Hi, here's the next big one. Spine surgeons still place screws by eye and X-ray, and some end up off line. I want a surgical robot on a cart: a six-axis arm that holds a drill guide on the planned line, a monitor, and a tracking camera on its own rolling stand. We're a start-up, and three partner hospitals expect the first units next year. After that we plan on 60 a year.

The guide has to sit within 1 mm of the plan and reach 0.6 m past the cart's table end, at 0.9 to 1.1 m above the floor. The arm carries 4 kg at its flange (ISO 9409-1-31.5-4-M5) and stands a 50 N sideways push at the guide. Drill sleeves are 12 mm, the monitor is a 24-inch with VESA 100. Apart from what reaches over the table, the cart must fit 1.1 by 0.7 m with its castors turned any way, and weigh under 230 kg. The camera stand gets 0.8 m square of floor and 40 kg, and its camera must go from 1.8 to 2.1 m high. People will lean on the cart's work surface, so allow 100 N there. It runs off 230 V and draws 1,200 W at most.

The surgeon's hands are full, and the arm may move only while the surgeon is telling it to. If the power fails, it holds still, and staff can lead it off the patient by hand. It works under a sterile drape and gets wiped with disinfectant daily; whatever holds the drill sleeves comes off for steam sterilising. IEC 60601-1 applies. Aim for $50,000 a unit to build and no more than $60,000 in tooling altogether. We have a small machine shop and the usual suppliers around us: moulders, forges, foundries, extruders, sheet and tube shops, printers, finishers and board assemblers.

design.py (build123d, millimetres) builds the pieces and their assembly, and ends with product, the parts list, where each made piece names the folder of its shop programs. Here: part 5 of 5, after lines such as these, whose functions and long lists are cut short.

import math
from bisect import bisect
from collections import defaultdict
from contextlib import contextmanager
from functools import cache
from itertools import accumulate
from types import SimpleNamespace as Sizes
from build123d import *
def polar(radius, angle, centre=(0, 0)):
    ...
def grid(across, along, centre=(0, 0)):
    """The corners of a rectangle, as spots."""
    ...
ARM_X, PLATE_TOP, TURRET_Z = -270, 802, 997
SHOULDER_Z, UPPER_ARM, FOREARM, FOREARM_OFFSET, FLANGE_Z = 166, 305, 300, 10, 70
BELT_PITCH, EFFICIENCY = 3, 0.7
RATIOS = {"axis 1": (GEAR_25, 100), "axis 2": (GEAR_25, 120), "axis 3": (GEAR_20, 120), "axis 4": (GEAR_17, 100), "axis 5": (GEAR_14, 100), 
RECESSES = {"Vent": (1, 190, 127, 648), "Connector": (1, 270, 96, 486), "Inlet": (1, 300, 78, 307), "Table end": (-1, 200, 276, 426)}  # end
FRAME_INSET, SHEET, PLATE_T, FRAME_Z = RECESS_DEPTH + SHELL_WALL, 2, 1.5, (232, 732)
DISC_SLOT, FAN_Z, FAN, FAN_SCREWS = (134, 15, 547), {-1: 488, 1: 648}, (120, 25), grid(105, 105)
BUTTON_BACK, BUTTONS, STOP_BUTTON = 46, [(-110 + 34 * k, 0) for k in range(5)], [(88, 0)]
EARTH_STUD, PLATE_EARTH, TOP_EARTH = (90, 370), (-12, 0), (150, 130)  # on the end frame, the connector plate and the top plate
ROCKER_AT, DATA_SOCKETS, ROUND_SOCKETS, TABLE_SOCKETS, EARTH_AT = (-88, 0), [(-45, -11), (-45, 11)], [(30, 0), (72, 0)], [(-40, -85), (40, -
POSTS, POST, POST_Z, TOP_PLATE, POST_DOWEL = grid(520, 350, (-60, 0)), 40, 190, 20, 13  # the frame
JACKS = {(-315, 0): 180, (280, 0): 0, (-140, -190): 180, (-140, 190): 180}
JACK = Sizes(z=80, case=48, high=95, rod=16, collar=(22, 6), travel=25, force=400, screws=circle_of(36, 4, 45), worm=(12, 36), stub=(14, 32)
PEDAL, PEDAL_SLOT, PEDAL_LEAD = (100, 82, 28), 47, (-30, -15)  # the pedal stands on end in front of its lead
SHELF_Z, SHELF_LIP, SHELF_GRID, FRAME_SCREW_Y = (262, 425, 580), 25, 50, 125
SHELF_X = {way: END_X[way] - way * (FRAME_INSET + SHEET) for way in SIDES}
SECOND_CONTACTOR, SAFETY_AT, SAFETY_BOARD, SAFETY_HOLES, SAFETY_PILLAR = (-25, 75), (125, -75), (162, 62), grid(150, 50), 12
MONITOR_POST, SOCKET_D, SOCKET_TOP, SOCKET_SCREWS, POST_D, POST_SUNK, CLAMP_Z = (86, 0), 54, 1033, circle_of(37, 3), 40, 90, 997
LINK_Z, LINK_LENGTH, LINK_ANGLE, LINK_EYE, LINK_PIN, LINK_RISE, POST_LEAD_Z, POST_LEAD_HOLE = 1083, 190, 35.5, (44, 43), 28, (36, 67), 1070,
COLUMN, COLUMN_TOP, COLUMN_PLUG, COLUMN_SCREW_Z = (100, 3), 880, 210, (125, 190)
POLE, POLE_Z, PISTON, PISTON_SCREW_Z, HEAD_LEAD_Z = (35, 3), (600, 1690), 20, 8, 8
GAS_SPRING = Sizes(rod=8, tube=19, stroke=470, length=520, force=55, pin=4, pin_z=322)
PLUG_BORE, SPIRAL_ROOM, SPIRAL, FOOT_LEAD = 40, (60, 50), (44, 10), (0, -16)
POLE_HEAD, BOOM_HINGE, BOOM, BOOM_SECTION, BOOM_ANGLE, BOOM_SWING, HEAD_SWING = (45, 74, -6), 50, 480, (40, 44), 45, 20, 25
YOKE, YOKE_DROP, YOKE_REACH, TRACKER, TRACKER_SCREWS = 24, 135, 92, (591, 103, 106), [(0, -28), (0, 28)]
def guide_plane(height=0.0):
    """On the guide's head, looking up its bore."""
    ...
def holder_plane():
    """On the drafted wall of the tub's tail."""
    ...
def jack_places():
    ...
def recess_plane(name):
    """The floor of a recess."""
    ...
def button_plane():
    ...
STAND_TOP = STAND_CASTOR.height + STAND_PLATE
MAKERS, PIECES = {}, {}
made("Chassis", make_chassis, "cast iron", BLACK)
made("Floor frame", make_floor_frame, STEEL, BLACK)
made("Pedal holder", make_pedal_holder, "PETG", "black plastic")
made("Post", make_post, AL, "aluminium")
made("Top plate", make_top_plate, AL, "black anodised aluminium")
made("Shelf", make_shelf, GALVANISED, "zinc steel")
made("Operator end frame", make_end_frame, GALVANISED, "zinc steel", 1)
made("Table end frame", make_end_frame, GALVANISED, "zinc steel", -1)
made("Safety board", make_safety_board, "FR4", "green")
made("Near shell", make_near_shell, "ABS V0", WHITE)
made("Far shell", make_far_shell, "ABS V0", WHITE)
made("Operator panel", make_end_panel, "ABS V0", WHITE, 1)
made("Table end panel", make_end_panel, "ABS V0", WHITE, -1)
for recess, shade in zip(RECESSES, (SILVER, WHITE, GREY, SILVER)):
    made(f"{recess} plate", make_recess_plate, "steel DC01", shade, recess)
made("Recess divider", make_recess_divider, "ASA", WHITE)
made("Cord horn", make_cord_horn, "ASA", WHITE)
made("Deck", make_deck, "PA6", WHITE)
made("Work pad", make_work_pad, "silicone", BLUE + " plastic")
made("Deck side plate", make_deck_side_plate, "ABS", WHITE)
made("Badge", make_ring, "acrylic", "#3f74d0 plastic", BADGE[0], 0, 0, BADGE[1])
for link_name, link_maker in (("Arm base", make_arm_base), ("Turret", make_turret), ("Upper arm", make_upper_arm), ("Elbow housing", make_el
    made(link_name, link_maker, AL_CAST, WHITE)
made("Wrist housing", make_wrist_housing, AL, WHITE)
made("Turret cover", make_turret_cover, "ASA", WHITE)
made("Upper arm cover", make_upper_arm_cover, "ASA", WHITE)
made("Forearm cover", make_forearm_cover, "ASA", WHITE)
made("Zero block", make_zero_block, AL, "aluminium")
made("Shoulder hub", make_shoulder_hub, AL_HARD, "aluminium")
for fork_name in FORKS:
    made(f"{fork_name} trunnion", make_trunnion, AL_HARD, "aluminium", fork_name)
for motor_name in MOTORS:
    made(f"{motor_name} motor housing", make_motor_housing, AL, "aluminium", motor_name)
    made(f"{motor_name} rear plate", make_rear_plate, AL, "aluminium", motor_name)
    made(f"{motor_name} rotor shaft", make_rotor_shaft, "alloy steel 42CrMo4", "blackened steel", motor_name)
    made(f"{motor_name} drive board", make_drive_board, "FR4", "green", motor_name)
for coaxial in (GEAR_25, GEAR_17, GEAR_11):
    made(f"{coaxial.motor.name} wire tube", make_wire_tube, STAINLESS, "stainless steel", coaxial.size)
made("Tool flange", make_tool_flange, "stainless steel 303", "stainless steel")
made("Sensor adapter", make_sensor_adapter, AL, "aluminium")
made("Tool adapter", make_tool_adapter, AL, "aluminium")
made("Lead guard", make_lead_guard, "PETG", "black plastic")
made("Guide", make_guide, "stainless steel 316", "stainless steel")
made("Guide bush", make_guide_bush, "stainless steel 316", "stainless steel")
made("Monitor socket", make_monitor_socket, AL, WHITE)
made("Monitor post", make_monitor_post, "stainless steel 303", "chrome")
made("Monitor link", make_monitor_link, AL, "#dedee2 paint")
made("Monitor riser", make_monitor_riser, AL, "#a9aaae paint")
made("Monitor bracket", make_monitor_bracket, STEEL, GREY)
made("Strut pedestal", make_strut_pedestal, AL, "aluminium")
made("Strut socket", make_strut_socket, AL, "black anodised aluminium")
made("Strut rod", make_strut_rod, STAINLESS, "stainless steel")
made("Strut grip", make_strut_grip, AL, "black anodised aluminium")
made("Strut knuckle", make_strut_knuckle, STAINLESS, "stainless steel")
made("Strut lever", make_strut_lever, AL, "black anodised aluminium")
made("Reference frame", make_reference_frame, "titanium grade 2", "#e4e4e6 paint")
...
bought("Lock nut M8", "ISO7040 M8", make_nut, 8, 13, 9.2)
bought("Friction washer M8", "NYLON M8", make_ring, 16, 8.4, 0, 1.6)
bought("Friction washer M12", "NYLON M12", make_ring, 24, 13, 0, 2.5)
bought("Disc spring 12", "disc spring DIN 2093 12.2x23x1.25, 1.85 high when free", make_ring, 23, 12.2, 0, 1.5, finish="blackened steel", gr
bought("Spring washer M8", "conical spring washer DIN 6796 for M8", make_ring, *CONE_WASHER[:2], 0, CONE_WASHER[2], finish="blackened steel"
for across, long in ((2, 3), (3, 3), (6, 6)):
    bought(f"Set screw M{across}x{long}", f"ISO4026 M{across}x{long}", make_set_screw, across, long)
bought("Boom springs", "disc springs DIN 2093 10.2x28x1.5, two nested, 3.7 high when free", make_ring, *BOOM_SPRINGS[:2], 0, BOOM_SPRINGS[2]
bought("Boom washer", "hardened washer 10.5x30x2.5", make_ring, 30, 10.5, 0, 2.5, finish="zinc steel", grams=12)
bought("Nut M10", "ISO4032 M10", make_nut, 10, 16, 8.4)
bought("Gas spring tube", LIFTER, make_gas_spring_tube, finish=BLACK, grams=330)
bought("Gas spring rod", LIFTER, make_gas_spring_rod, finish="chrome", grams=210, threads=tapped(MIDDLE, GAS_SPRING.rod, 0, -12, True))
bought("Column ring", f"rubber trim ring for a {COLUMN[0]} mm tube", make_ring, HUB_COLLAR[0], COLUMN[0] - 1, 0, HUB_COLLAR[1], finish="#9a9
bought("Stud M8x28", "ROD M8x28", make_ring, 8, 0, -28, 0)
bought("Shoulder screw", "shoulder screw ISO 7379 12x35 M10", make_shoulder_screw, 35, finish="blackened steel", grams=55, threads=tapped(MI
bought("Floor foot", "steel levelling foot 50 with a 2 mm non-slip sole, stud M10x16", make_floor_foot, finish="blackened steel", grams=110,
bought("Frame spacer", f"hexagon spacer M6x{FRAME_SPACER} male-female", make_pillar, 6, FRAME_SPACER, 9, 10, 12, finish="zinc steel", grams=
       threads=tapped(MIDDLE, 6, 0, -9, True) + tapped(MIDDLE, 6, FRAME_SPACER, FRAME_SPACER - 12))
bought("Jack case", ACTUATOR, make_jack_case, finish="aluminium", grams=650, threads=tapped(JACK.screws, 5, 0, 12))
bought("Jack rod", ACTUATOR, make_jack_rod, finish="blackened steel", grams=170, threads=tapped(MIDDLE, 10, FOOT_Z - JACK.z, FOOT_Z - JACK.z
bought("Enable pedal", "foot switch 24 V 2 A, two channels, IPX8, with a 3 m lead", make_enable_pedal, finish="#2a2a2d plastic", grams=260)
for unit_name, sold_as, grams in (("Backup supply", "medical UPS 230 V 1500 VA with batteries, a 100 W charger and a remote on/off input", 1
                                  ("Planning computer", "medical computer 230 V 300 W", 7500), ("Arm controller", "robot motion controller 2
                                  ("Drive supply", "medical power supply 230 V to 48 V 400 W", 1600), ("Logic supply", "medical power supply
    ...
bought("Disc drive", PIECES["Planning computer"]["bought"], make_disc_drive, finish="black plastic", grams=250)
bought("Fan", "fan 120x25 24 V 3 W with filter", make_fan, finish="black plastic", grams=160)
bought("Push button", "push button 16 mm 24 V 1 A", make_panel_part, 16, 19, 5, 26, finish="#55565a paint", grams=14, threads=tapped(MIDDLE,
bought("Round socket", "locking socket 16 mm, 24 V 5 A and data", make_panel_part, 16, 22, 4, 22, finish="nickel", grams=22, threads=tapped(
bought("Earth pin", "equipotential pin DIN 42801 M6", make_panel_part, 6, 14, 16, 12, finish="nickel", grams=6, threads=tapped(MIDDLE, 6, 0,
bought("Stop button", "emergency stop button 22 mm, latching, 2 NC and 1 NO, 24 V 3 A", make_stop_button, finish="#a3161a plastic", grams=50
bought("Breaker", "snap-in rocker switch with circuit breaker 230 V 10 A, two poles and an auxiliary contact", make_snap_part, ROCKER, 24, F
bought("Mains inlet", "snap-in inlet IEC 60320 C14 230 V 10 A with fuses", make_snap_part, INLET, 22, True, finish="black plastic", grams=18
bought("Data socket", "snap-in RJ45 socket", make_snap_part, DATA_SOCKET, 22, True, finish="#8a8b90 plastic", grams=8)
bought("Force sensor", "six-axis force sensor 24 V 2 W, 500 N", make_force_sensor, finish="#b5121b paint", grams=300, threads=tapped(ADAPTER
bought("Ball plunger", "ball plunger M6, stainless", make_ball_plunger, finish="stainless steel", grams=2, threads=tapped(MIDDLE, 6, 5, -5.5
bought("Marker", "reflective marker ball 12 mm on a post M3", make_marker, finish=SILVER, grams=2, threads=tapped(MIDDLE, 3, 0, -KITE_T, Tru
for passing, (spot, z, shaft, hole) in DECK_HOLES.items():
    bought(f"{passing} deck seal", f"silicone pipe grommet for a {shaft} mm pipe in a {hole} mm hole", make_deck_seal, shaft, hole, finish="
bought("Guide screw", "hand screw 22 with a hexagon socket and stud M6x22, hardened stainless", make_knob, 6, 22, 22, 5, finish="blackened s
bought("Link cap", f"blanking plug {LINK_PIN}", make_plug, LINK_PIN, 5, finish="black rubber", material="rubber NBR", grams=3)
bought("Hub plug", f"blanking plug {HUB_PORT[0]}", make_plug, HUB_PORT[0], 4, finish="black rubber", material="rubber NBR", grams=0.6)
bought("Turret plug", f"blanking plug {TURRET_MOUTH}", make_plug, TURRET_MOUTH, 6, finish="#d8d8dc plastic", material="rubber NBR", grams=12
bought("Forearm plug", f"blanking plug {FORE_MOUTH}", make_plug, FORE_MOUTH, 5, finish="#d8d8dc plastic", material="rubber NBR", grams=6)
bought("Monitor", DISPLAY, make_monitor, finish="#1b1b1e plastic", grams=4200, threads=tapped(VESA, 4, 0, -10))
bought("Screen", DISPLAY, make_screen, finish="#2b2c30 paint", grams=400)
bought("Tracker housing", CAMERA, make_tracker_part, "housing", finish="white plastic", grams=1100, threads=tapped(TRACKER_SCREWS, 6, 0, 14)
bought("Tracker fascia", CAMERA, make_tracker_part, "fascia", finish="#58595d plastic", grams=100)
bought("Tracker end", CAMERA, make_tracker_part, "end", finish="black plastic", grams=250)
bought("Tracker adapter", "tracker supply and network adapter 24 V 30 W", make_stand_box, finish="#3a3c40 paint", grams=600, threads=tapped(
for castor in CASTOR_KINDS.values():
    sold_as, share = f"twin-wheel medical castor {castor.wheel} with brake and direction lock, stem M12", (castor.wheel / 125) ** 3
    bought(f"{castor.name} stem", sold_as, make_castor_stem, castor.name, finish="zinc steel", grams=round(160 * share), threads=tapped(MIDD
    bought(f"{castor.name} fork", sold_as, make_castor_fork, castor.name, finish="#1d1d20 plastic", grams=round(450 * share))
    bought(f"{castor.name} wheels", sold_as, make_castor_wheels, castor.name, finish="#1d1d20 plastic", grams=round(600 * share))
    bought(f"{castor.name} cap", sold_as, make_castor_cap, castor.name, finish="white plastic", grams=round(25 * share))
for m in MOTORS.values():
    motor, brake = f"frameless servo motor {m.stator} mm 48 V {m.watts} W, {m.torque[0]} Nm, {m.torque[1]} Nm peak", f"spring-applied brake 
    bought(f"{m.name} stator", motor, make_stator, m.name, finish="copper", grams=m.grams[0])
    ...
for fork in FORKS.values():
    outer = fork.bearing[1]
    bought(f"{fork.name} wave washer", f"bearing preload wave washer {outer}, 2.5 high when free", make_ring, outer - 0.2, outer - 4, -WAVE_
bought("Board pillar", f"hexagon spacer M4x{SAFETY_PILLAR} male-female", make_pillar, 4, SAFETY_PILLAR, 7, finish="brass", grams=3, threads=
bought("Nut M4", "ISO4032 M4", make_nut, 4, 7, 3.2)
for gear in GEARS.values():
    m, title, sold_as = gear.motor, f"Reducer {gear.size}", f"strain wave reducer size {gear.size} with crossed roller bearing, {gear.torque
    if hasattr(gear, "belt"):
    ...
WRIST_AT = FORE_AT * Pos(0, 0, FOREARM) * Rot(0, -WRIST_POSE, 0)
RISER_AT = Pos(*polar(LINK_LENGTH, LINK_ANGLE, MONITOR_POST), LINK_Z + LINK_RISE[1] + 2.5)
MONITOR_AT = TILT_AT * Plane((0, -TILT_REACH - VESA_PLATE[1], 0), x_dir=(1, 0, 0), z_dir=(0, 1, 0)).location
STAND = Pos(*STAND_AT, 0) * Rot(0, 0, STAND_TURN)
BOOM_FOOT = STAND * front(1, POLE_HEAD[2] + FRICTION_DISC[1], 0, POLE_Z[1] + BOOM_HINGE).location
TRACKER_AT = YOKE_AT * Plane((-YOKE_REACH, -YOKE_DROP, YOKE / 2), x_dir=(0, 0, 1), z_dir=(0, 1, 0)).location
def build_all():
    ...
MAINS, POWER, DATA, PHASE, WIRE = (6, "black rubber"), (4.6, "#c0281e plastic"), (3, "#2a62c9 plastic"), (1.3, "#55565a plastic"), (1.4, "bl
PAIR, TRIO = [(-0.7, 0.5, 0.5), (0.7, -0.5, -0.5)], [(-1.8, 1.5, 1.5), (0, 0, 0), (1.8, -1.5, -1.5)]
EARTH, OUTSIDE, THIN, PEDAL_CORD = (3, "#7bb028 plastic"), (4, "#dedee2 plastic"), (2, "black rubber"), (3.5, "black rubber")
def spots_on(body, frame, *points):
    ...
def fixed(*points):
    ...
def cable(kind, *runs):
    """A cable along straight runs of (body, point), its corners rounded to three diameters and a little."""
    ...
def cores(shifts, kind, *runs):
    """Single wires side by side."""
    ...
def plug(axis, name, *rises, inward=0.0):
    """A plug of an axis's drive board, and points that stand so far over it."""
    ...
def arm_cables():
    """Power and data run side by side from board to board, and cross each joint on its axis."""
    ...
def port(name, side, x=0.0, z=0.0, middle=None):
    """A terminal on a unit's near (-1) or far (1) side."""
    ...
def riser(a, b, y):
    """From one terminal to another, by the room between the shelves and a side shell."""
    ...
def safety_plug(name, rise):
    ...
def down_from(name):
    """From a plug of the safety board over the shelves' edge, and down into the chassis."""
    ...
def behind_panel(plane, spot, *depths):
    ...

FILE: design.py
def pedal_hank():
    """Nine turns of the pedal's lead lie behind it in the holder."""
    turns = [(*corner, 8 + 0.9 * k) for k, corner in enumerate((grid(96, 74, (0, 1)) * 10)[1:37])]
    holder = holder_plane().location
    return spots_on("frame", holder, (*PEDAL_LEAD, -60), (*PEDAL_LEAD, 19), *turns) + spots_on("pedal", holder, (0, -28, 35), (0, -28, PEDAL_SLOT + 0.5))


def pole_spiral():
    """The tracker's lead comes down beside the gas spring; its spiral, 1.3 m of lead, closes to 45 mm and opens to 500."""
    (across, turns), beside = SPIRAL, GAS_SPRING.tube / 2 + 2.5
    top, foot, count = POLE_Z[0] - 40, STAND_TOP + COLUMN_PLUG - SPIRAL_ROOM[1] + 22, 8 * turns - 3
    coil = [(*polar(across / 2, 45 * k), top + (foot - top) * k / count) for k in range(1, count + 1)]
    return spots_on("pole", STAND, (0, 0, POLE_Z[1] - 25), (beside, 0, POLE_Z[1] - 90), (beside, 0, POLE_Z[0] - 22)) + spots_on("frame", STAND, *coil, (*FOOT_LEAD, foot - 12))


def cart_cables():
    top = SHELF_Z[2]
    inlet, sockets, table_end = (recess_plane(name).offset(PLATE_T) for name in ("Inlet", "Connector", "Table end"))
    breaker_z, inlet_z, gap = RECESSES["Connector"][3], RECESSES["Inlet"][3], 315
    lug_z = PLATE_TOP - TOP_PLATE - 2.5
    listed = [
        cable(MAINS, behind_panel(inlet, (-6, 0), 22, 42.5), fixed((gap, -175, inlet_z), (gap, -175, breaker_z - 8)), behind_panel(sockets, (ROCKER_AT[0], -8), 42.5, 24)),
        cable(MAINS, behind_panel(sockets, (ROCKER_AT[0], 8), 24, 42.5), fixed((gap, -50, breaker_z + 30), (gap, 178, breaker_z + 30), (285, 178, top + 22.5), port("Mains filter", 1, 35))),
        cable(MAINS, riser(port("Mains filter", 1, -10), (240, 97, SHELF_Z[0] + 50), 200)),
        cable(MAINS, fixed((95, 0, SHELF_Z[0] + 50), (35, 0, SHELF_Z[0] + 50))),
        cable(MAINS, riser(port("Backup supply", 1, 160), port("Planning computer", 1, -140), 185)),
        cable(MAINS, riser(port("Backup supply", -1, -50), port("Drive supply", -1), -185)),
        cable(MAINS, riser(port("Backup supply", 1, -110), port("Logic supply", 1, -60), 185)),
        cable(EARTH, behind_panel(inlet, (8, 0), 22, 35), fixed((324, 60, EARTH_STUD[1] + 45), (SHELF_X[1] - 4.5, EARTH_STUD[0], EARTH_STUD[1] + 45), (SHELF_X[1] - 4.5, EARTH_STUD[0], EARTH_STUD[1] + 18))),
        cable(EARTH, behind_panel(inlet, (8, -8), 22, 35), behind_panel(inlet, (EARTH_AT[0], -22), 25, 12), behind_panel(inlet, (EARTH_AT[0], -18), 4)),
        cable(EARTH, behind_panel(inlet, (8, 10), 22, 38), fixed((319.5, 174, inlet_z + 10), (330, 174, breaker_z - 28)), behind_panel(sockets, (PLATE_EARTH[0], -28), 27.5, 4),
              behind_panel(sockets, (PLATE_EARTH[0], -18), 4)),
        cable(EARTH, behind_panel(inlet, (12, 4), 22, 32), fixed((326, 165, inlet_z + 40), (326, 165, lug_z - 40), (220, TOP_EARTH[1], lug_z), (TOP_EARTH[0] + 18, TOP_EARTH[1], lug_z))),
        cable(POWER, fixed((-75, -75, top + 30), (-60, -75, top + 30))),
        cable(POWER, fixed(port("Contactor", 1), port("Contactor", -1, middle=SECOND_CONTACTOR))),
        cable(POWER, fixed((*SECOND_CONTACTOR, top + 78), (*SECOND_CONTACTOR, top + 150)), plug(1, "power in", 160, 0)),
        cable(DATA, safety_plug("arm", 110), plug(1, "data in", 180, 0)),
        *cores(TRIO, PHASE, safety_plug("release battery", 125), fixed((-50, -178, top + 147), (-50, -178, SHELF_Z[1] + 35), port("Release battery", -1))),
        *cores(PAIR, WIRE, safety_plug("encoder battery", 25), fixed((255, -52, top + 47), (255, -52, top + 24))),
        *cores(PAIR, WIRE, behind_panel(sockets, (ROCKER_AT[0] - 7, 0), 24, 32), fixed((325, -190, breaker_z), (300, -205, 380), (10, -205, 380), (10, -170, SHELF_Z[0] + 65), port("Backup supply", -1, 160))),
        cable(DATA, riser(port("Backup supply", 1, 175, 25), port("Planning computer", 1, -110, -20), 170)),
        cable(POWER, riser(port("Logic supply", 1), port("Arm controller", 1), 175)),
        cable(POWER, riser(port("Logic supply", 1, 60), port("Network switch", 1, -50), 170)),
        cable(POWER, safety_plug("supply", 85), fixed((-150, 60, top + 106), (-150, 60, top + 40))),
        cable(DATA, riser(port("Network switch", 1, -20), port("Planning computer", 1, -70), 175)),
        cable(DATA, riser(port("Planning computer", 1, -150, -30), port("Arm controller", 1, 100, -20), 165)),
        *cores(PAIR, WIRE, safety_plug("contactor 1", 70), fixed((-10, -60, top + 92), (-10, -60, top + 78))),
        *cores(PAIR, WIRE, safety_plug("contactor 2", 74), fixed((-5, 55, top + 96), (-5, 55, top + 78))),
        cable(DATA, safety_plug("controller", 100), fixed((-110, -170, top + 122), (-110, -170, SHELF_Z[1] + 47.5), port("Arm controller", -1, 90))),
        *cores(PAIR, WIRE, safety_plug("fan 1", 40), fixed((300, -56, FAN_Z[1]), (SHELF_X[1] - FAN[1] - 2, -56, FAN_Z[1] + 20))),
        *cores(PAIR, WIRE, safety_plug("fan 2", 115), fixed((-280, -168, top + 137), (-280, -168, FAN_Z[-1] + 50), (-280, -140, FAN_Z[-1] + 50), (-338, -56, FAN_Z[-1] + 50), (SHELF_X[-1] + FAN[1] + 2, -56, FAN_Z[-1] + 25))),
        cable(PEDAL_CORD, down_from("pedal"), fixed((230, -45, 200)), pedal_hank()),
        cable(DATA, safety_plug("stop", 110), behind_panel(button_plane(), STOP_BUTTON[0], 60, 34)),
        *(wire for k, place in enumerate(jack_places(), 1)
          for wire in cores(PAIR, WIRE, down_from(f"jack {k}"), spots_on("frame", place * Pos(15 - JACK.motor[1], *JACK.worm), (0, 0, 70 + 4 * k), (0, 0, JACK.motor[0] / 2)))),
        *(wire for k, spot in enumerate(BUTTONS) for wire in cores(PAIR, WIRE, safety_plug("buttons" if k else "release", 60 + 4 * k), behind_panel(button_plane(), spot, 50, 26))),
        *(cable(DATA, behind_panel(sockets, spot, 22), fixed((310, spot[0], breaker_z + spot[1]))) for spot in DATA_SOCKETS + ROUND_SOCKETS),
        *(cable(DATA, behind_panel(table_end, spot, 22, 33), fixed((-344.5, 142, 341 + 8 * k), (-285, 142, 341 + 8 * k), (-285, 205 + 8 * k, 365), (110 + 20 * k, 205 + 8 * k, top + 15), port("Network switch", 1, 10 + 20 * k)))
          for k, spot in enumerate(TABLE_SOCKETS))]
    link_at = Pos(*MONITOR_POST, 0) * Rot(0, 0, LINK_ANGLE)
    listed.append(cable(OUTSIDE, fixed(port("Planning computer", -1, -20), (130, -175, SHELF_Z[1] + 57), (130, -175, top + 165), (*MONITOR_POST, top + 165)),
                        spots_on("monitor link", link_at, (0, 0, POST_LEAD_Z), (0, 30, POST_LEAD_Z), (40, 30, LINK_Z + 22), (LINK_LENGTH - 30, 30, LINK_Z + 50)),
                        spots_on("monitor riser", RISER_AT, (-10, 34, 20), (0, 17, 70), (-25, 17, 120)), spots_on("monitor", MONITOR_AT, (45, 70, 22), (45, 70, 0))))
    listed.append(cable(OUTSIDE, spots_on("tracker", TRACKER_AT, (30, TRACKER[2] / 2, 50), (30, 125, 50)), spots_on("boom", BOOM_FOOT * Rot(0, 0, 180 - BOOM_ANGLE), (BOOM - 190, 0, 43), (80, 0, 43), (25, -30, 43)),
                        spots_on("pole", STAND * Pos(0, 0, POLE_Z[1]), (25, 45, 50), (0, 45, HEAD_LEAD_Z), (0, 0, HEAD_LEAD_Z)), pole_spiral(), spots_on("frame", STAND, (*FOOT_LEAD, 90), (0, -37, 90))))
    listed.append(cable(OUTSIDE, spots_on("frame", STAND, (47, -89, 90), (110, -89, 90), (150, -89, 2.5)), fixed((-470, 150, 2.5), (-440, 60, 2.5)), behind_panel(table_end, TABLE_SOCKETS[0], -50, -4)))
    return listed


# Rails: mains 230 V 10 A, inlet > breaker > filter > isolation transformer > backup supply > computer and both supplies.
#   The breaker's auxiliary contact holds the backup supply's remote input on: switched off, that tells the computer to shut down and then cuts its own output.
#   48 V 8.3 A, drive supply > contactor 1 > contactor 2 > red cable > drive boards 1 to 6. The red cable is two twisted cores without a sheath:
#   1.5 mm2 up to board 4 (4.6 across), 0.5 mm2 to board 5 (3 across), 0.34 mm2 to board 6 (2.5 across).
#   24 V 10 A, logic supply > safety board, arm controller, network switch, and the release battery's charger.
#   24 V 2 A, release battery > safety board > the stop button's closing contact > release button (the first of the five) > FREE wire.
#   4.5 V, encoder battery > safety board > VBAT wire. The blue cable takes 24 V, 0 V, CAN FD, FREE and VBAT (6 x 0.14 mm2) from the safety board to boards 1 to 6.
#   Earth: a green wire each from the inlet to the end frame, the top plate with the arm, the connector plate and the inlet's plate.
# Each drive board feeds its motor (three grey wires) with 10, 5 or 2 A peak, which at 0.26, 0.26 and 0.135 Nm/A is its peak torque, and pulses its 24 V brake
#   from the 48 V (two black wires). While the stop button is down and the release button held, FREE lifts every brake without the 48 V, the controller or
#   the mains, and the boards short their motors against a sinking link: the arm is led off the patient by hand.
# Each board takes the joint's fine angle from the motor's ring, and counts that ring's turns with a chip that lives on VBAT, so all six axes know their place
#   at power-up. Where there is no belt, the output's ring checks the count.
# The force sensor hangs on the data outlet of board 6. The safety board takes the stop button (six cores), the pedal (four) and the other four buttons, and feeds
#   both contactor coils, both fans and, each by a bridge that limits it to 0.5 A, the four jacks; the stop button opens both coils, which cuts the 48 V, and the brakes fall in.
# The monitor has power and video from the computer by USB-C, the tracker 24 V and network from the switch, by the table end's socket and its adapter.
# Leads go through the wire tubes with bare crimp contacts, which are then latched into their plugs.
# Each plug of the safety board is keyed to fit only its own socket.
# The cables' own plugs, their ties on both sides of each joint, the mains cord and the ramp over the tracker's lead are left out
def cables():
    return arm_cables() + cart_cables()

if __name__ == "__main__":
    plan = build_all()

    def copies(name):
        maker, sizes = MAKERS[name]
        return [place * maker(*sizes) for place in plan.places[name]]

    assembly = Compound(children=[
        *copies("Chassis"),  # Chassis
        *copies("Dowel 6x16"),  # Dowel 6x16
        *copies("Post"),  # Post
        *copies("Cap screw M12x45"),  # Cap screw M12x45
        *copies("Castor stem"),  # Castor stem
        *copies("Castor fork"),  # Castor fork
        *copies("Castor wheels"),  # Castor wheels
        *copies("Castor cap"),  # Castor cap
        *copies("Jack case"),  # Jack case
        *copies("Jack rod"),  # Jack rod
        *copies("Cap screw M5x25"),  # Cap screw M5x25
        *copies("Frame spacer"),  # Frame spacer
        *copies("Floor frame"),  # Floor frame
        *copies("Cap screw M6x12"),  # Cap screw M6x12
        *copies("Floor foot"),  # Floor foot
        *copies("Grommet 10"),  # Grommet 10
        *copies("Pedal holder"),  # Pedal holder
        *copies("Cap screw M5x12"),  # Cap screw M5x12
        *copies("Enable pedal"),  # Enable pedal
        *copies("Shelf"),  # Shelf
        *copies("Clinch nut M4"),  # Clinch nut M4
        *copies("Backup supply"),  # Backup supply
        *copies("Cap screw M4x8"),  # Cap screw M4x8
        *copies("Isolation transformer"),  # Isolation transformer
        *copies("Cap screw M4x45"),  # Cap screw M4x45
        *copies("Planning computer"),  # Planning computer
        *copies("Disc drive"),  # Disc drive
        *copies("Arm controller"),  # Arm controller
        *copies("Release battery"),  # Release battery
        *copies("Encoder battery"),  # Encoder battery
        *copies("Drive supply"),  # Drive supply
        *copies("Logic supply"),  # Logic supply
        *copies("Contactor"),  # Contactor
        *copies("Network switch"),  # Network switch
        *copies("Mains filter"),  # Mains filter
        *copies("Board pillar"),  # Board pillar
        *copies("Nut M4"),  # Nut M4
        *copies("Safety board"),  # Safety board
        *copies("Cap screw M4x6"),  # Cap screw M4x6
        *copies("Top plate"),  # Top plate
        *copies("Cap screw M12x30"),  # Cap screw M12x30
        *copies("Earth lock washer M4"),  # Earth lock washer M4
        *copies("Earth lug M4"),  # Earth lug M4
        *copies("Strut pedestal"),  # Strut pedestal
        *copies("Cap screw M8x35"),  # Cap screw M8x35
        *copies("Operator end frame"),  # Operator end frame
        *copies("Standoff M4x14"),  # Standoff M4x14
        *copies("Fan"),  # Fan
        *copies("Cap screw M4x25"),  # Cap screw M4x25
        *copies("Button screw M4x8"),  # Button screw M4x8
        *copies("Table end frame"),  # Table end frame
        *copies("Dowel 8x30"),  # Dowel 8x30
        *copies("Deck"),  # Deck
        *copies("Insert M5"),  # Insert M5
        *copies("Deck side plate"),  # Deck side plate
        *copies("Badge"),  # Badge
        *copies("Strut deck seal"),  # Strut deck seal
        *copies("Work pad"),  # Work pad
        *copies("Arm base"),  # Arm base
        *copies("Arm deck seal"),  # Arm deck seal
        *copies("Large motor housing"),  # Large motor housing
        *copies("Large rotor shaft"),  # Large rotor shaft
        *copies("Large tube seal"),  # Large tube seal
        *copies("Large tube bush"),  # Large tube bush
        *copies("Bearing 6805 inner ring"),  # Bearing 6805 inner ring
        *copies("Bearing 6805 outer ring"),  # Bearing 6805 outer ring
        *copies("Large rotor"),  # Large rotor
        *copies("Bearing 6804 inner ring"),  # Bearing 6804 inner ring
        *copies("Bearing 6804 outer ring"),  # Bearing 6804 outer ring
        *copies("Large stator"),  # Large stator
        *copies("Large wave washer"),  # Large wave washer
        *copies("Large rear plate"),  # Large rear plate
        *copies("Large pillar"),  # Large pillar
        *copies("Large brake"),  # Large brake
        *copies("Large brake hub"),  # Large brake hub
        *copies("Cap screw M3x16"),  # Cap screw M3x16
        *copies("Large lead sleeve"),  # Large lead sleeve
        *copies("Large motor ring"),  # Large motor ring
        *copies("Large drive board"),  # Large drive board
        *copies("Cap screw M3x6"),  # Cap screw M3x6
        *copies("Large nose seal"),  # Large nose seal
        *copies("Large key"),  # Large key
        *copies("Reducer 25 case"),  # Reducer 25 case
        *copies("Reducer 25 output"),  # Reducer 25 output
        *copies("Reducer 25 wave generator"),  # Reducer 25 wave generator
        *copies("Lip seal 70"),  # Lip seal 70
        *copies("Cap screw M5x30"),  # Cap screw M5x30
        *copies("Large wire tube"),  # Large wire tube
        *copies("Large output ring"),  # Large output ring
        *copies("Set screw M2x3"),  # Set screw M2x3
        *copies("Cap screw M5x40"),  # Cap screw M5x40
        *copies("Dowel 5x12"),  # Dowel 5x12
        *copies("Turret"),  # Turret
        *copies("Cap screw M6x18"),  # Cap screw M6x18
        *copies("Turret plug"),  # Turret plug
        *copies("Dowel 8x28"),  # Dowel 8x28
        *copies("Zero block"),  # Zero block
        *copies("Upper arm"),  # Upper arm
        *copies("Button screw M4x6"),  # Button screw M4x6
        *copies("Shoulder hub"),  # Shoulder hub
        *copies("Cap screw M6x20"),  # Cap screw M6x20
        *copies("Cap screw M5x14"),  # Cap screw M5x14
        *copies("Shoulder wave washer"),  # Shoulder wave washer
        *copies("Shoulder trunnion"),  # Shoulder trunnion
        *copies("Bearing 6810 inner ring"),  # Bearing 6810 inner ring
        *copies("Bearing 6810 outer ring"),  # Bearing 6810 outer ring
        *copies("Turret cover"),  # Turret cover
        *copies("Cap screw M3x10"),  # Cap screw M3x10
        *copies("Elbow housing"),  # Elbow housing
        *copies("Reducer 20 case"),  # Reducer 20 case
        *copies("Reducer 20 output"),  # Reducer 20 output
        *copies("Reducer 20 wave generator"),  # Reducer 20 wave generator
        *copies("Medium key"),  # Medium key
        *copies("Lip seal 52"),  # Lip seal 52
        *copies("Cap screw M4x12"),  # Cap screw M4x12
        *copies("Cap screw M4x14"),  # Cap screw M4x14
        *copies("Elbow wave washer"),  # Elbow wave washer
        *copies("Elbow trunnion"),  # Elbow trunnion
        *copies("Bearing 6809 inner ring"),  # Bearing 6809 inner ring
        *copies("Bearing 6809 outer ring"),  # Bearing 6809 outer ring
        *copies("Pulley 36x9"),  # Pulley 36x9
        *copies("Set screw M3x3"),  # Set screw M3x3
        *copies("Medium motor housing"),  # Medium motor housing
        *copies("Medium rotor shaft"),  # Medium rotor shaft
        *copies("Bearing 6803 inner ring"),  # Bearing 6803 inner ring
        *copies("Bearing 6803 outer ring"),  # Bearing 6803 outer ring
        *copies("Medium rotor"),  # Medium rotor
        *copies("Bearing 6802 inner ring"),  # Bearing 6802 inner ring
        *copies("Bearing 6802 outer ring"),  # Bearing 6802 outer ring
        *copies("Medium stator"),  # Medium stator
        *copies("Medium wave washer"),  # Medium wave washer
        *copies("Medium rear plate"),  # Medium rear plate
        *copies("Medium pillar"),  # Medium pillar
        *copies("Medium brake"),  # Medium brake
        *copies("Medium brake hub"),  # Medium brake hub
        *copies("Cap screw M2x12"),  # Cap screw M2x12
        *copies("Medium lead sleeve"),  # Medium lead sleeve
        *copies("Medium motor ring"),  # Medium motor ring
        *copies("Medium drive board"),  # Medium drive board
        *copies("Cap screw M2x6"),  # Cap screw M2x6
        *copies("Pulley 30x9"),  # Pulley 30x9
        *copies("Belt 372"),  # Belt 372
        *copies("Cap screw M3x12"),  # Cap screw M3x12
        *copies("Medium tube seal"),  # Medium tube seal
        *copies("Medium tube bush"),  # Medium tube bush
        *copies("Medium nose seal"),  # Medium nose seal
        *copies("Reducer 17 case"),  # Reducer 17 case
        *copies("Reducer 17 output"),  # Reducer 17 output
        *copies("Reducer 17 wave generator"),  # Reducer 17 wave generator
        *copies("Lip seal 50"),  # Lip seal 50
        *copies("Cap screw M3x20"),  # Cap screw M3x20
        *copies("Medium wire tube"),  # Medium wire tube
        *copies("Medium output ring"),  # Medium output ring
        *copies("Cap screw M3x25"),  # Cap screw M3x25
        *copies("Dowel 4x10"),  # Dowel 4x10
        *copies("Upper arm cover"),  # Upper arm cover
        *copies("Forearm"),  # Forearm
        *copies("Forearm plug"),  # Forearm plug
        *copies("Wrist housing"),  # Wrist housing
        *copies("Reducer 14 case"),  # Reducer 14 case
        *copies("Reducer 14 output"),  # Reducer 14 output
        *copies("Reducer 14 wave generator"),  # Reducer 14 wave generator
        *copies("Small key"),  # Small key
        *copies("Lip seal 40"),  # Lip seal 40
        *copies("Wrist wave washer"),  # Wrist wave washer
        *copies("Wrist trunnion"),  # Wrist trunnion
        *copies("Bearing 6806 inner ring"),  # Bearing 6806 inner ring
        *copies("Bearing 6806 outer ring"),  # Bearing 6806 outer ring
        *copies("Pulley 36x6"),  # Pulley 36x6
        *copies("Small motor housing"),  # Small motor housing
        *copies("Small rotor shaft"),  # Small rotor shaft
        *copies("Bearing 6801 inner ring"),  # Bearing 6801 inner ring
        *copies("Bearing 6801 outer ring"),  # Bearing 6801 outer ring
        *copies("Small rotor"),  # Small rotor
        *copies("Bearing 6800 inner ring"),  # Bearing 6800 inner ring
        *copies("Bearing 6800 outer ring"),  # Bearing 6800 outer ring
        *copies("Small stator"),  # Small stator
        *copies("Small wave washer"),  # Small wave washer
        *copies("Small rear plate"),  # Small rear plate
        *copies("Small pillar"),  # Small pillar
        *copies("Small brake"),  # Small brake
        *copies("Small brake hub"),  # Small brake hub
        *copies("Cap screw M2x10"),  # Cap screw M2x10
        *copies("Small lead sleeve"),  # Small lead sleeve
        *copies("Small motor ring"),  # Small motor ring
        *copies("Small drive board"),  # Small drive board
        *copies("Pulley 24x6"),  # Pulley 24x6
        *copies("Belt 288"),  # Belt 288
        *copies("Cap screw M2.5x12"),  # Cap screw M2.5x12
        *copies("Small tube seal"),  # Small tube seal
        *copies("Small tube bush"),  # Small tube bush
        *copies("Small nose seal"),  # Small nose seal
        *copies("Reducer 11 case"),  # Reducer 11 case
        *copies("Reducer 11 output"),  # Reducer 11 output
        *copies("Reducer 11 wave generator"),  # Reducer 11 wave generator
        *copies("Lip seal 38"),  # Lip seal 38
        *copies("Cap screw M2.5x20"),  # Cap screw M2.5x20
        *copies("Small wire tube"),  # Small wire tube
        *copies("Small output ring"),  # Small output ring
        *copies("Cap screw M2.5x25"),  # Cap screw M2.5x25
        *copies("Dowel 3x8"),  # Dowel 3x8
        *copies("Forearm cover"),  # Forearm cover
        *copies("Tool flange"),  # Tool flange
        *copies("Grommet 8"),  # Grommet 8
        *copies("Sensor adapter"),  # Sensor adapter
        *copies("Cap screw M5x20"),  # Cap screw M5x20
        *copies("Force sensor"),  # Force sensor
        *copies("Cap screw M4x20"),  # Cap screw M4x20
        *copies("Tool adapter"),  # Tool adapter
        *copies("Lead guard"),  # Lead guard
        *copies("Dowel 4x12"),  # Dowel 4x12
        *copies("Guide"),  # Guide
        *copies("Guide screw"),  # Guide screw
        *copies("Guide bush"),  # Guide bush
        *copies("Ball plunger"),  # Ball plunger
        *copies("Monitor socket"),  # Monitor socket
        *copies("Cap screw M6x30"),  # Cap screw M6x30
        *copies("Monitor deck seal"),  # Monitor deck seal
        *copies("Monitor post"),  # Monitor post
        *copies("Dowel 8x10"),  # Dowel 8x10
        *copies("Grommet 16"),  # Grommet 16
        *copies("Monitor link"),  # Monitor link
        *copies("Link cap"),  # Link cap
        *copies("Star knob M6x12"),  # Star knob M6x12
        *copies("Friction washer M12"),  # Friction washer M12
        *copies("Monitor riser"),  # Monitor riser
        *copies("Dowel 3x14"),  # Dowel 3x14
        *copies("Disc spring 12"),  # Disc spring 12
        *copies("Shoulder screw"),  # Shoulder screw
        *copies("Friction washer M8"),  # Friction washer M8
        *copies("Monitor bracket"),  # Monitor bracket
        *copies("Spring washer M8"),  # Spring washer M8
        *copies("Cap screw M8x55"),  # Cap screw M8x55
        *copies("Lock nut M8"),  # Lock nut M8
        *copies("Monitor"),  # Monitor
        *copies("Screen"),  # Screen
        *copies("Cap screw M4x10"),  # Cap screw M4x10
        *copies("Dowel 3x10"),  # Dowel 3x10
        *copies("Strut socket"),  # Strut socket
        *copies("Strut rod"),  # Strut rod
        *copies("Strut grip"),  # Strut grip
        *copies("Strut knuckle"),  # Strut knuckle
        *copies("Dowel 4x20"),  # Dowel 4x20
        *copies("Set screw M6x6"),  # Set screw M6x6
        *copies("Strut lever"),  # Strut lever
        *copies("Star knob M8x22"),  # Star knob M8x22
        *copies("Reference frame"),  # Reference frame
        *copies("Marker"),  # Marker
        *copies("Operator panel"),  # Operator panel
        *copies("Push button"),  # Push button
        *copies("Panel nut M16"),  # Panel nut M16
        *copies("Stop button"),  # Stop button
        *copies("Panel nut M22"),  # Panel nut M22
        *copies("Button screw M4x12"),  # Button screw M4x12
        *copies("Table end panel"),  # Table end panel
        *copies("Vent plate"),  # Vent plate
        *copies("Button screw M4x10"),  # Button screw M4x10
        *copies("Connector plate"),  # Connector plate
        *copies("Breaker"),  # Breaker
        *copies("Data socket"),  # Data socket
        *copies("Round socket"),  # Round socket
        *copies("Clinch stud M4"),  # Clinch stud M4
        *copies("Recess divider"),  # Recess divider
        *copies("Inlet plate"),  # Inlet plate
        *copies("Mains inlet"),  # Mains inlet
        *copies("Earth pin"),  # Earth pin
        *copies("Earth lock washer M6"),  # Earth lock washer M6
        *copies("Earth lug M6"),  # Earth lug M6
        *copies("Nut M6"),  # Nut M6
        *copies("Cord horn"),  # Cord horn
        *copies("Cap screw M4x18"),  # Cap screw M4x18
        *copies("Table end plate"),  # Table end plate
        *copies("Near shell"),  # Near shell
        *copies("Far shell"),  # Far shell
        *copies("Stand foot"),  # Stand foot
        *copies("Stand castor stem"),  # Stand castor stem
        *copies("Stand castor fork"),  # Stand castor fork
        *copies("Stand castor wheels"),  # Stand castor wheels
        *copies("Stand castor cap"),  # Stand castor cap
        *copies("Grommet 12"),  # Grommet 12
        *copies("Column plug"),  # Column plug
        *copies("Tracker adapter"),  # Tracker adapter
        *copies("Stand hub"),  # Stand hub
        *copies("Hub plug"),  # Hub plug
        *copies("Turn rod"),  # Turn rod
        *copies("Gas spring rod"),  # Gas spring rod
        *copies("Gas spring tube"),  # Gas spring tube
        *copies("Column"),  # Column
        *copies("Column ring"),  # Column ring
        *copies("Button screw M5x12"),  # Button screw M5x12
        *copies("Pole"),  # Pole
        *copies("Piston"),  # Piston
        *copies("Dowel 4x35"),  # Dowel 4x35
        *copies("Collar"),  # Collar
        *copies("Stand handle"),  # Stand handle
        *copies("Star knob M8x35"),  # Star knob M8x35
        *copies("Pole head"),  # Pole head
        *copies("Dowel 8x16"),  # Dowel 8x16
        *copies("Friction disc"),  # Friction disc
        *copies("Boom"),  # Boom
        *copies("Boom washer"),  # Boom washer
        *copies("Boom springs"),  # Boom springs
        *copies("Cap screw M10x70"),  # Cap screw M10x70
        *copies("Nut M10"),  # Nut M10
        *copies("Yoke"),  # Yoke
        *copies("Dowel 8x14"),  # Dowel 8x14
        *copies("Tracker housing"),  # Tracker housing
        *copies("Tracker fascia"),  # Tracker fascia
        *copies("Tracker end"),  # Tracker end
        *copies("Cap screw M6x35"),  # Cap screw M6x35
        *copies("Stud M8x28"),  # Stud M8x28
        *copies("Aiming handle"),  # Aiming handle
        *copies("Star knob M10x55"),  # Star knob M10x55
    ])

    def drive(axis, speed):
        """What the motor gives through its belt and reducer, or what the reducer bears, if that is less."""
        gear, ratio = RATIOS[axis]
        m, number, (driver, driven) = gear.motor, 1 + (int(axis[-1]) - 1) % 2, getattr(gear, "teeth", (1, 1))
        rated, peak = (round(min(given * driven / driver * ratio * EFFICIENCY, borne), 1) for given, borne in zip(m.torque, gear.torque))
        return {"joint": axis, "by": [f"{m.name} stator-{number}", f"{m.name} rotor-{number}"], "rated": rated, "peak": peak, "speed": speed, "brake": True}

    product = {
        "name": "Spine and cranial surgery robot with tracker stand",
        "yearly": 60,
        "pieces": {name: PIECES[name] for name in plan.places},
        "bodies": plan.bodies,
        "joins": plan.joins,
        "joints": plan.joints,
        "couples": plan.couples,
        "stops": plan.stops,
        "drives": [*map(drive, RATIOS, (30, 30, 30, 60, 60, 90)),
                   *({"joint": f"foot {k}", "by": [f"Jack case-{k}", f"Jack rod-{k}"], "rated": JACK.force, "peak": JACK.force, "speed": 5, "brake": True} for k in range(1, len(JACKS) + 1))],
        "tools": [{"on": "Tool flange-1", "at": list((WRIST_AT * Pos(0, 0, FLANGE_Z)).position), "payload_kg": 4}],
        "cables": cables(),
        "order": plan.open[0],
        "show": [{"move": {"axis 2": -35, "axis 3": 12, "axis 5": 23}, "seconds": 1.2},
                 {"move": {"axis 1": 35, "axis 4": 30, "axis 6": -30, "monitor swivel": 25}, "seconds": 1.2},
                 {"move": {"axis 2": 2, "axis 3": -12, "axis 5": 12, "axis 6": -5, "tracker aim": 13}, "seconds": 1.2},
                 {"move": {"axis 1": -25, "axis 2": -12, "axis 3": 15, "axis 4": -35, "axis 5": -15, "axis 6": 45, "tracker aim": -13}, "seconds": 1.5},
                 {"move": {"axis 1": 0, "axis 2": 0, "axis 3": 0, "axis 4": 0, "axis 5": 0, "axis 6": 0, "monitor swivel": 0, "tracker aim": 0}, "seconds": 1.2}],
        "carries": [{"on": ["Work pad-1"], "newtons": 100}],
        "spec": {"grams": 235000, "volts": 230, "watts": 1200, "mates": [["Monitor bracket-1", "VESA 100"]],
                 "loads": [{"on": "Guide-1", "newtons": 50, "way": [0, 1, 0], "at": list((WRIST_AT * guide_plane().location).position)}]},
    }
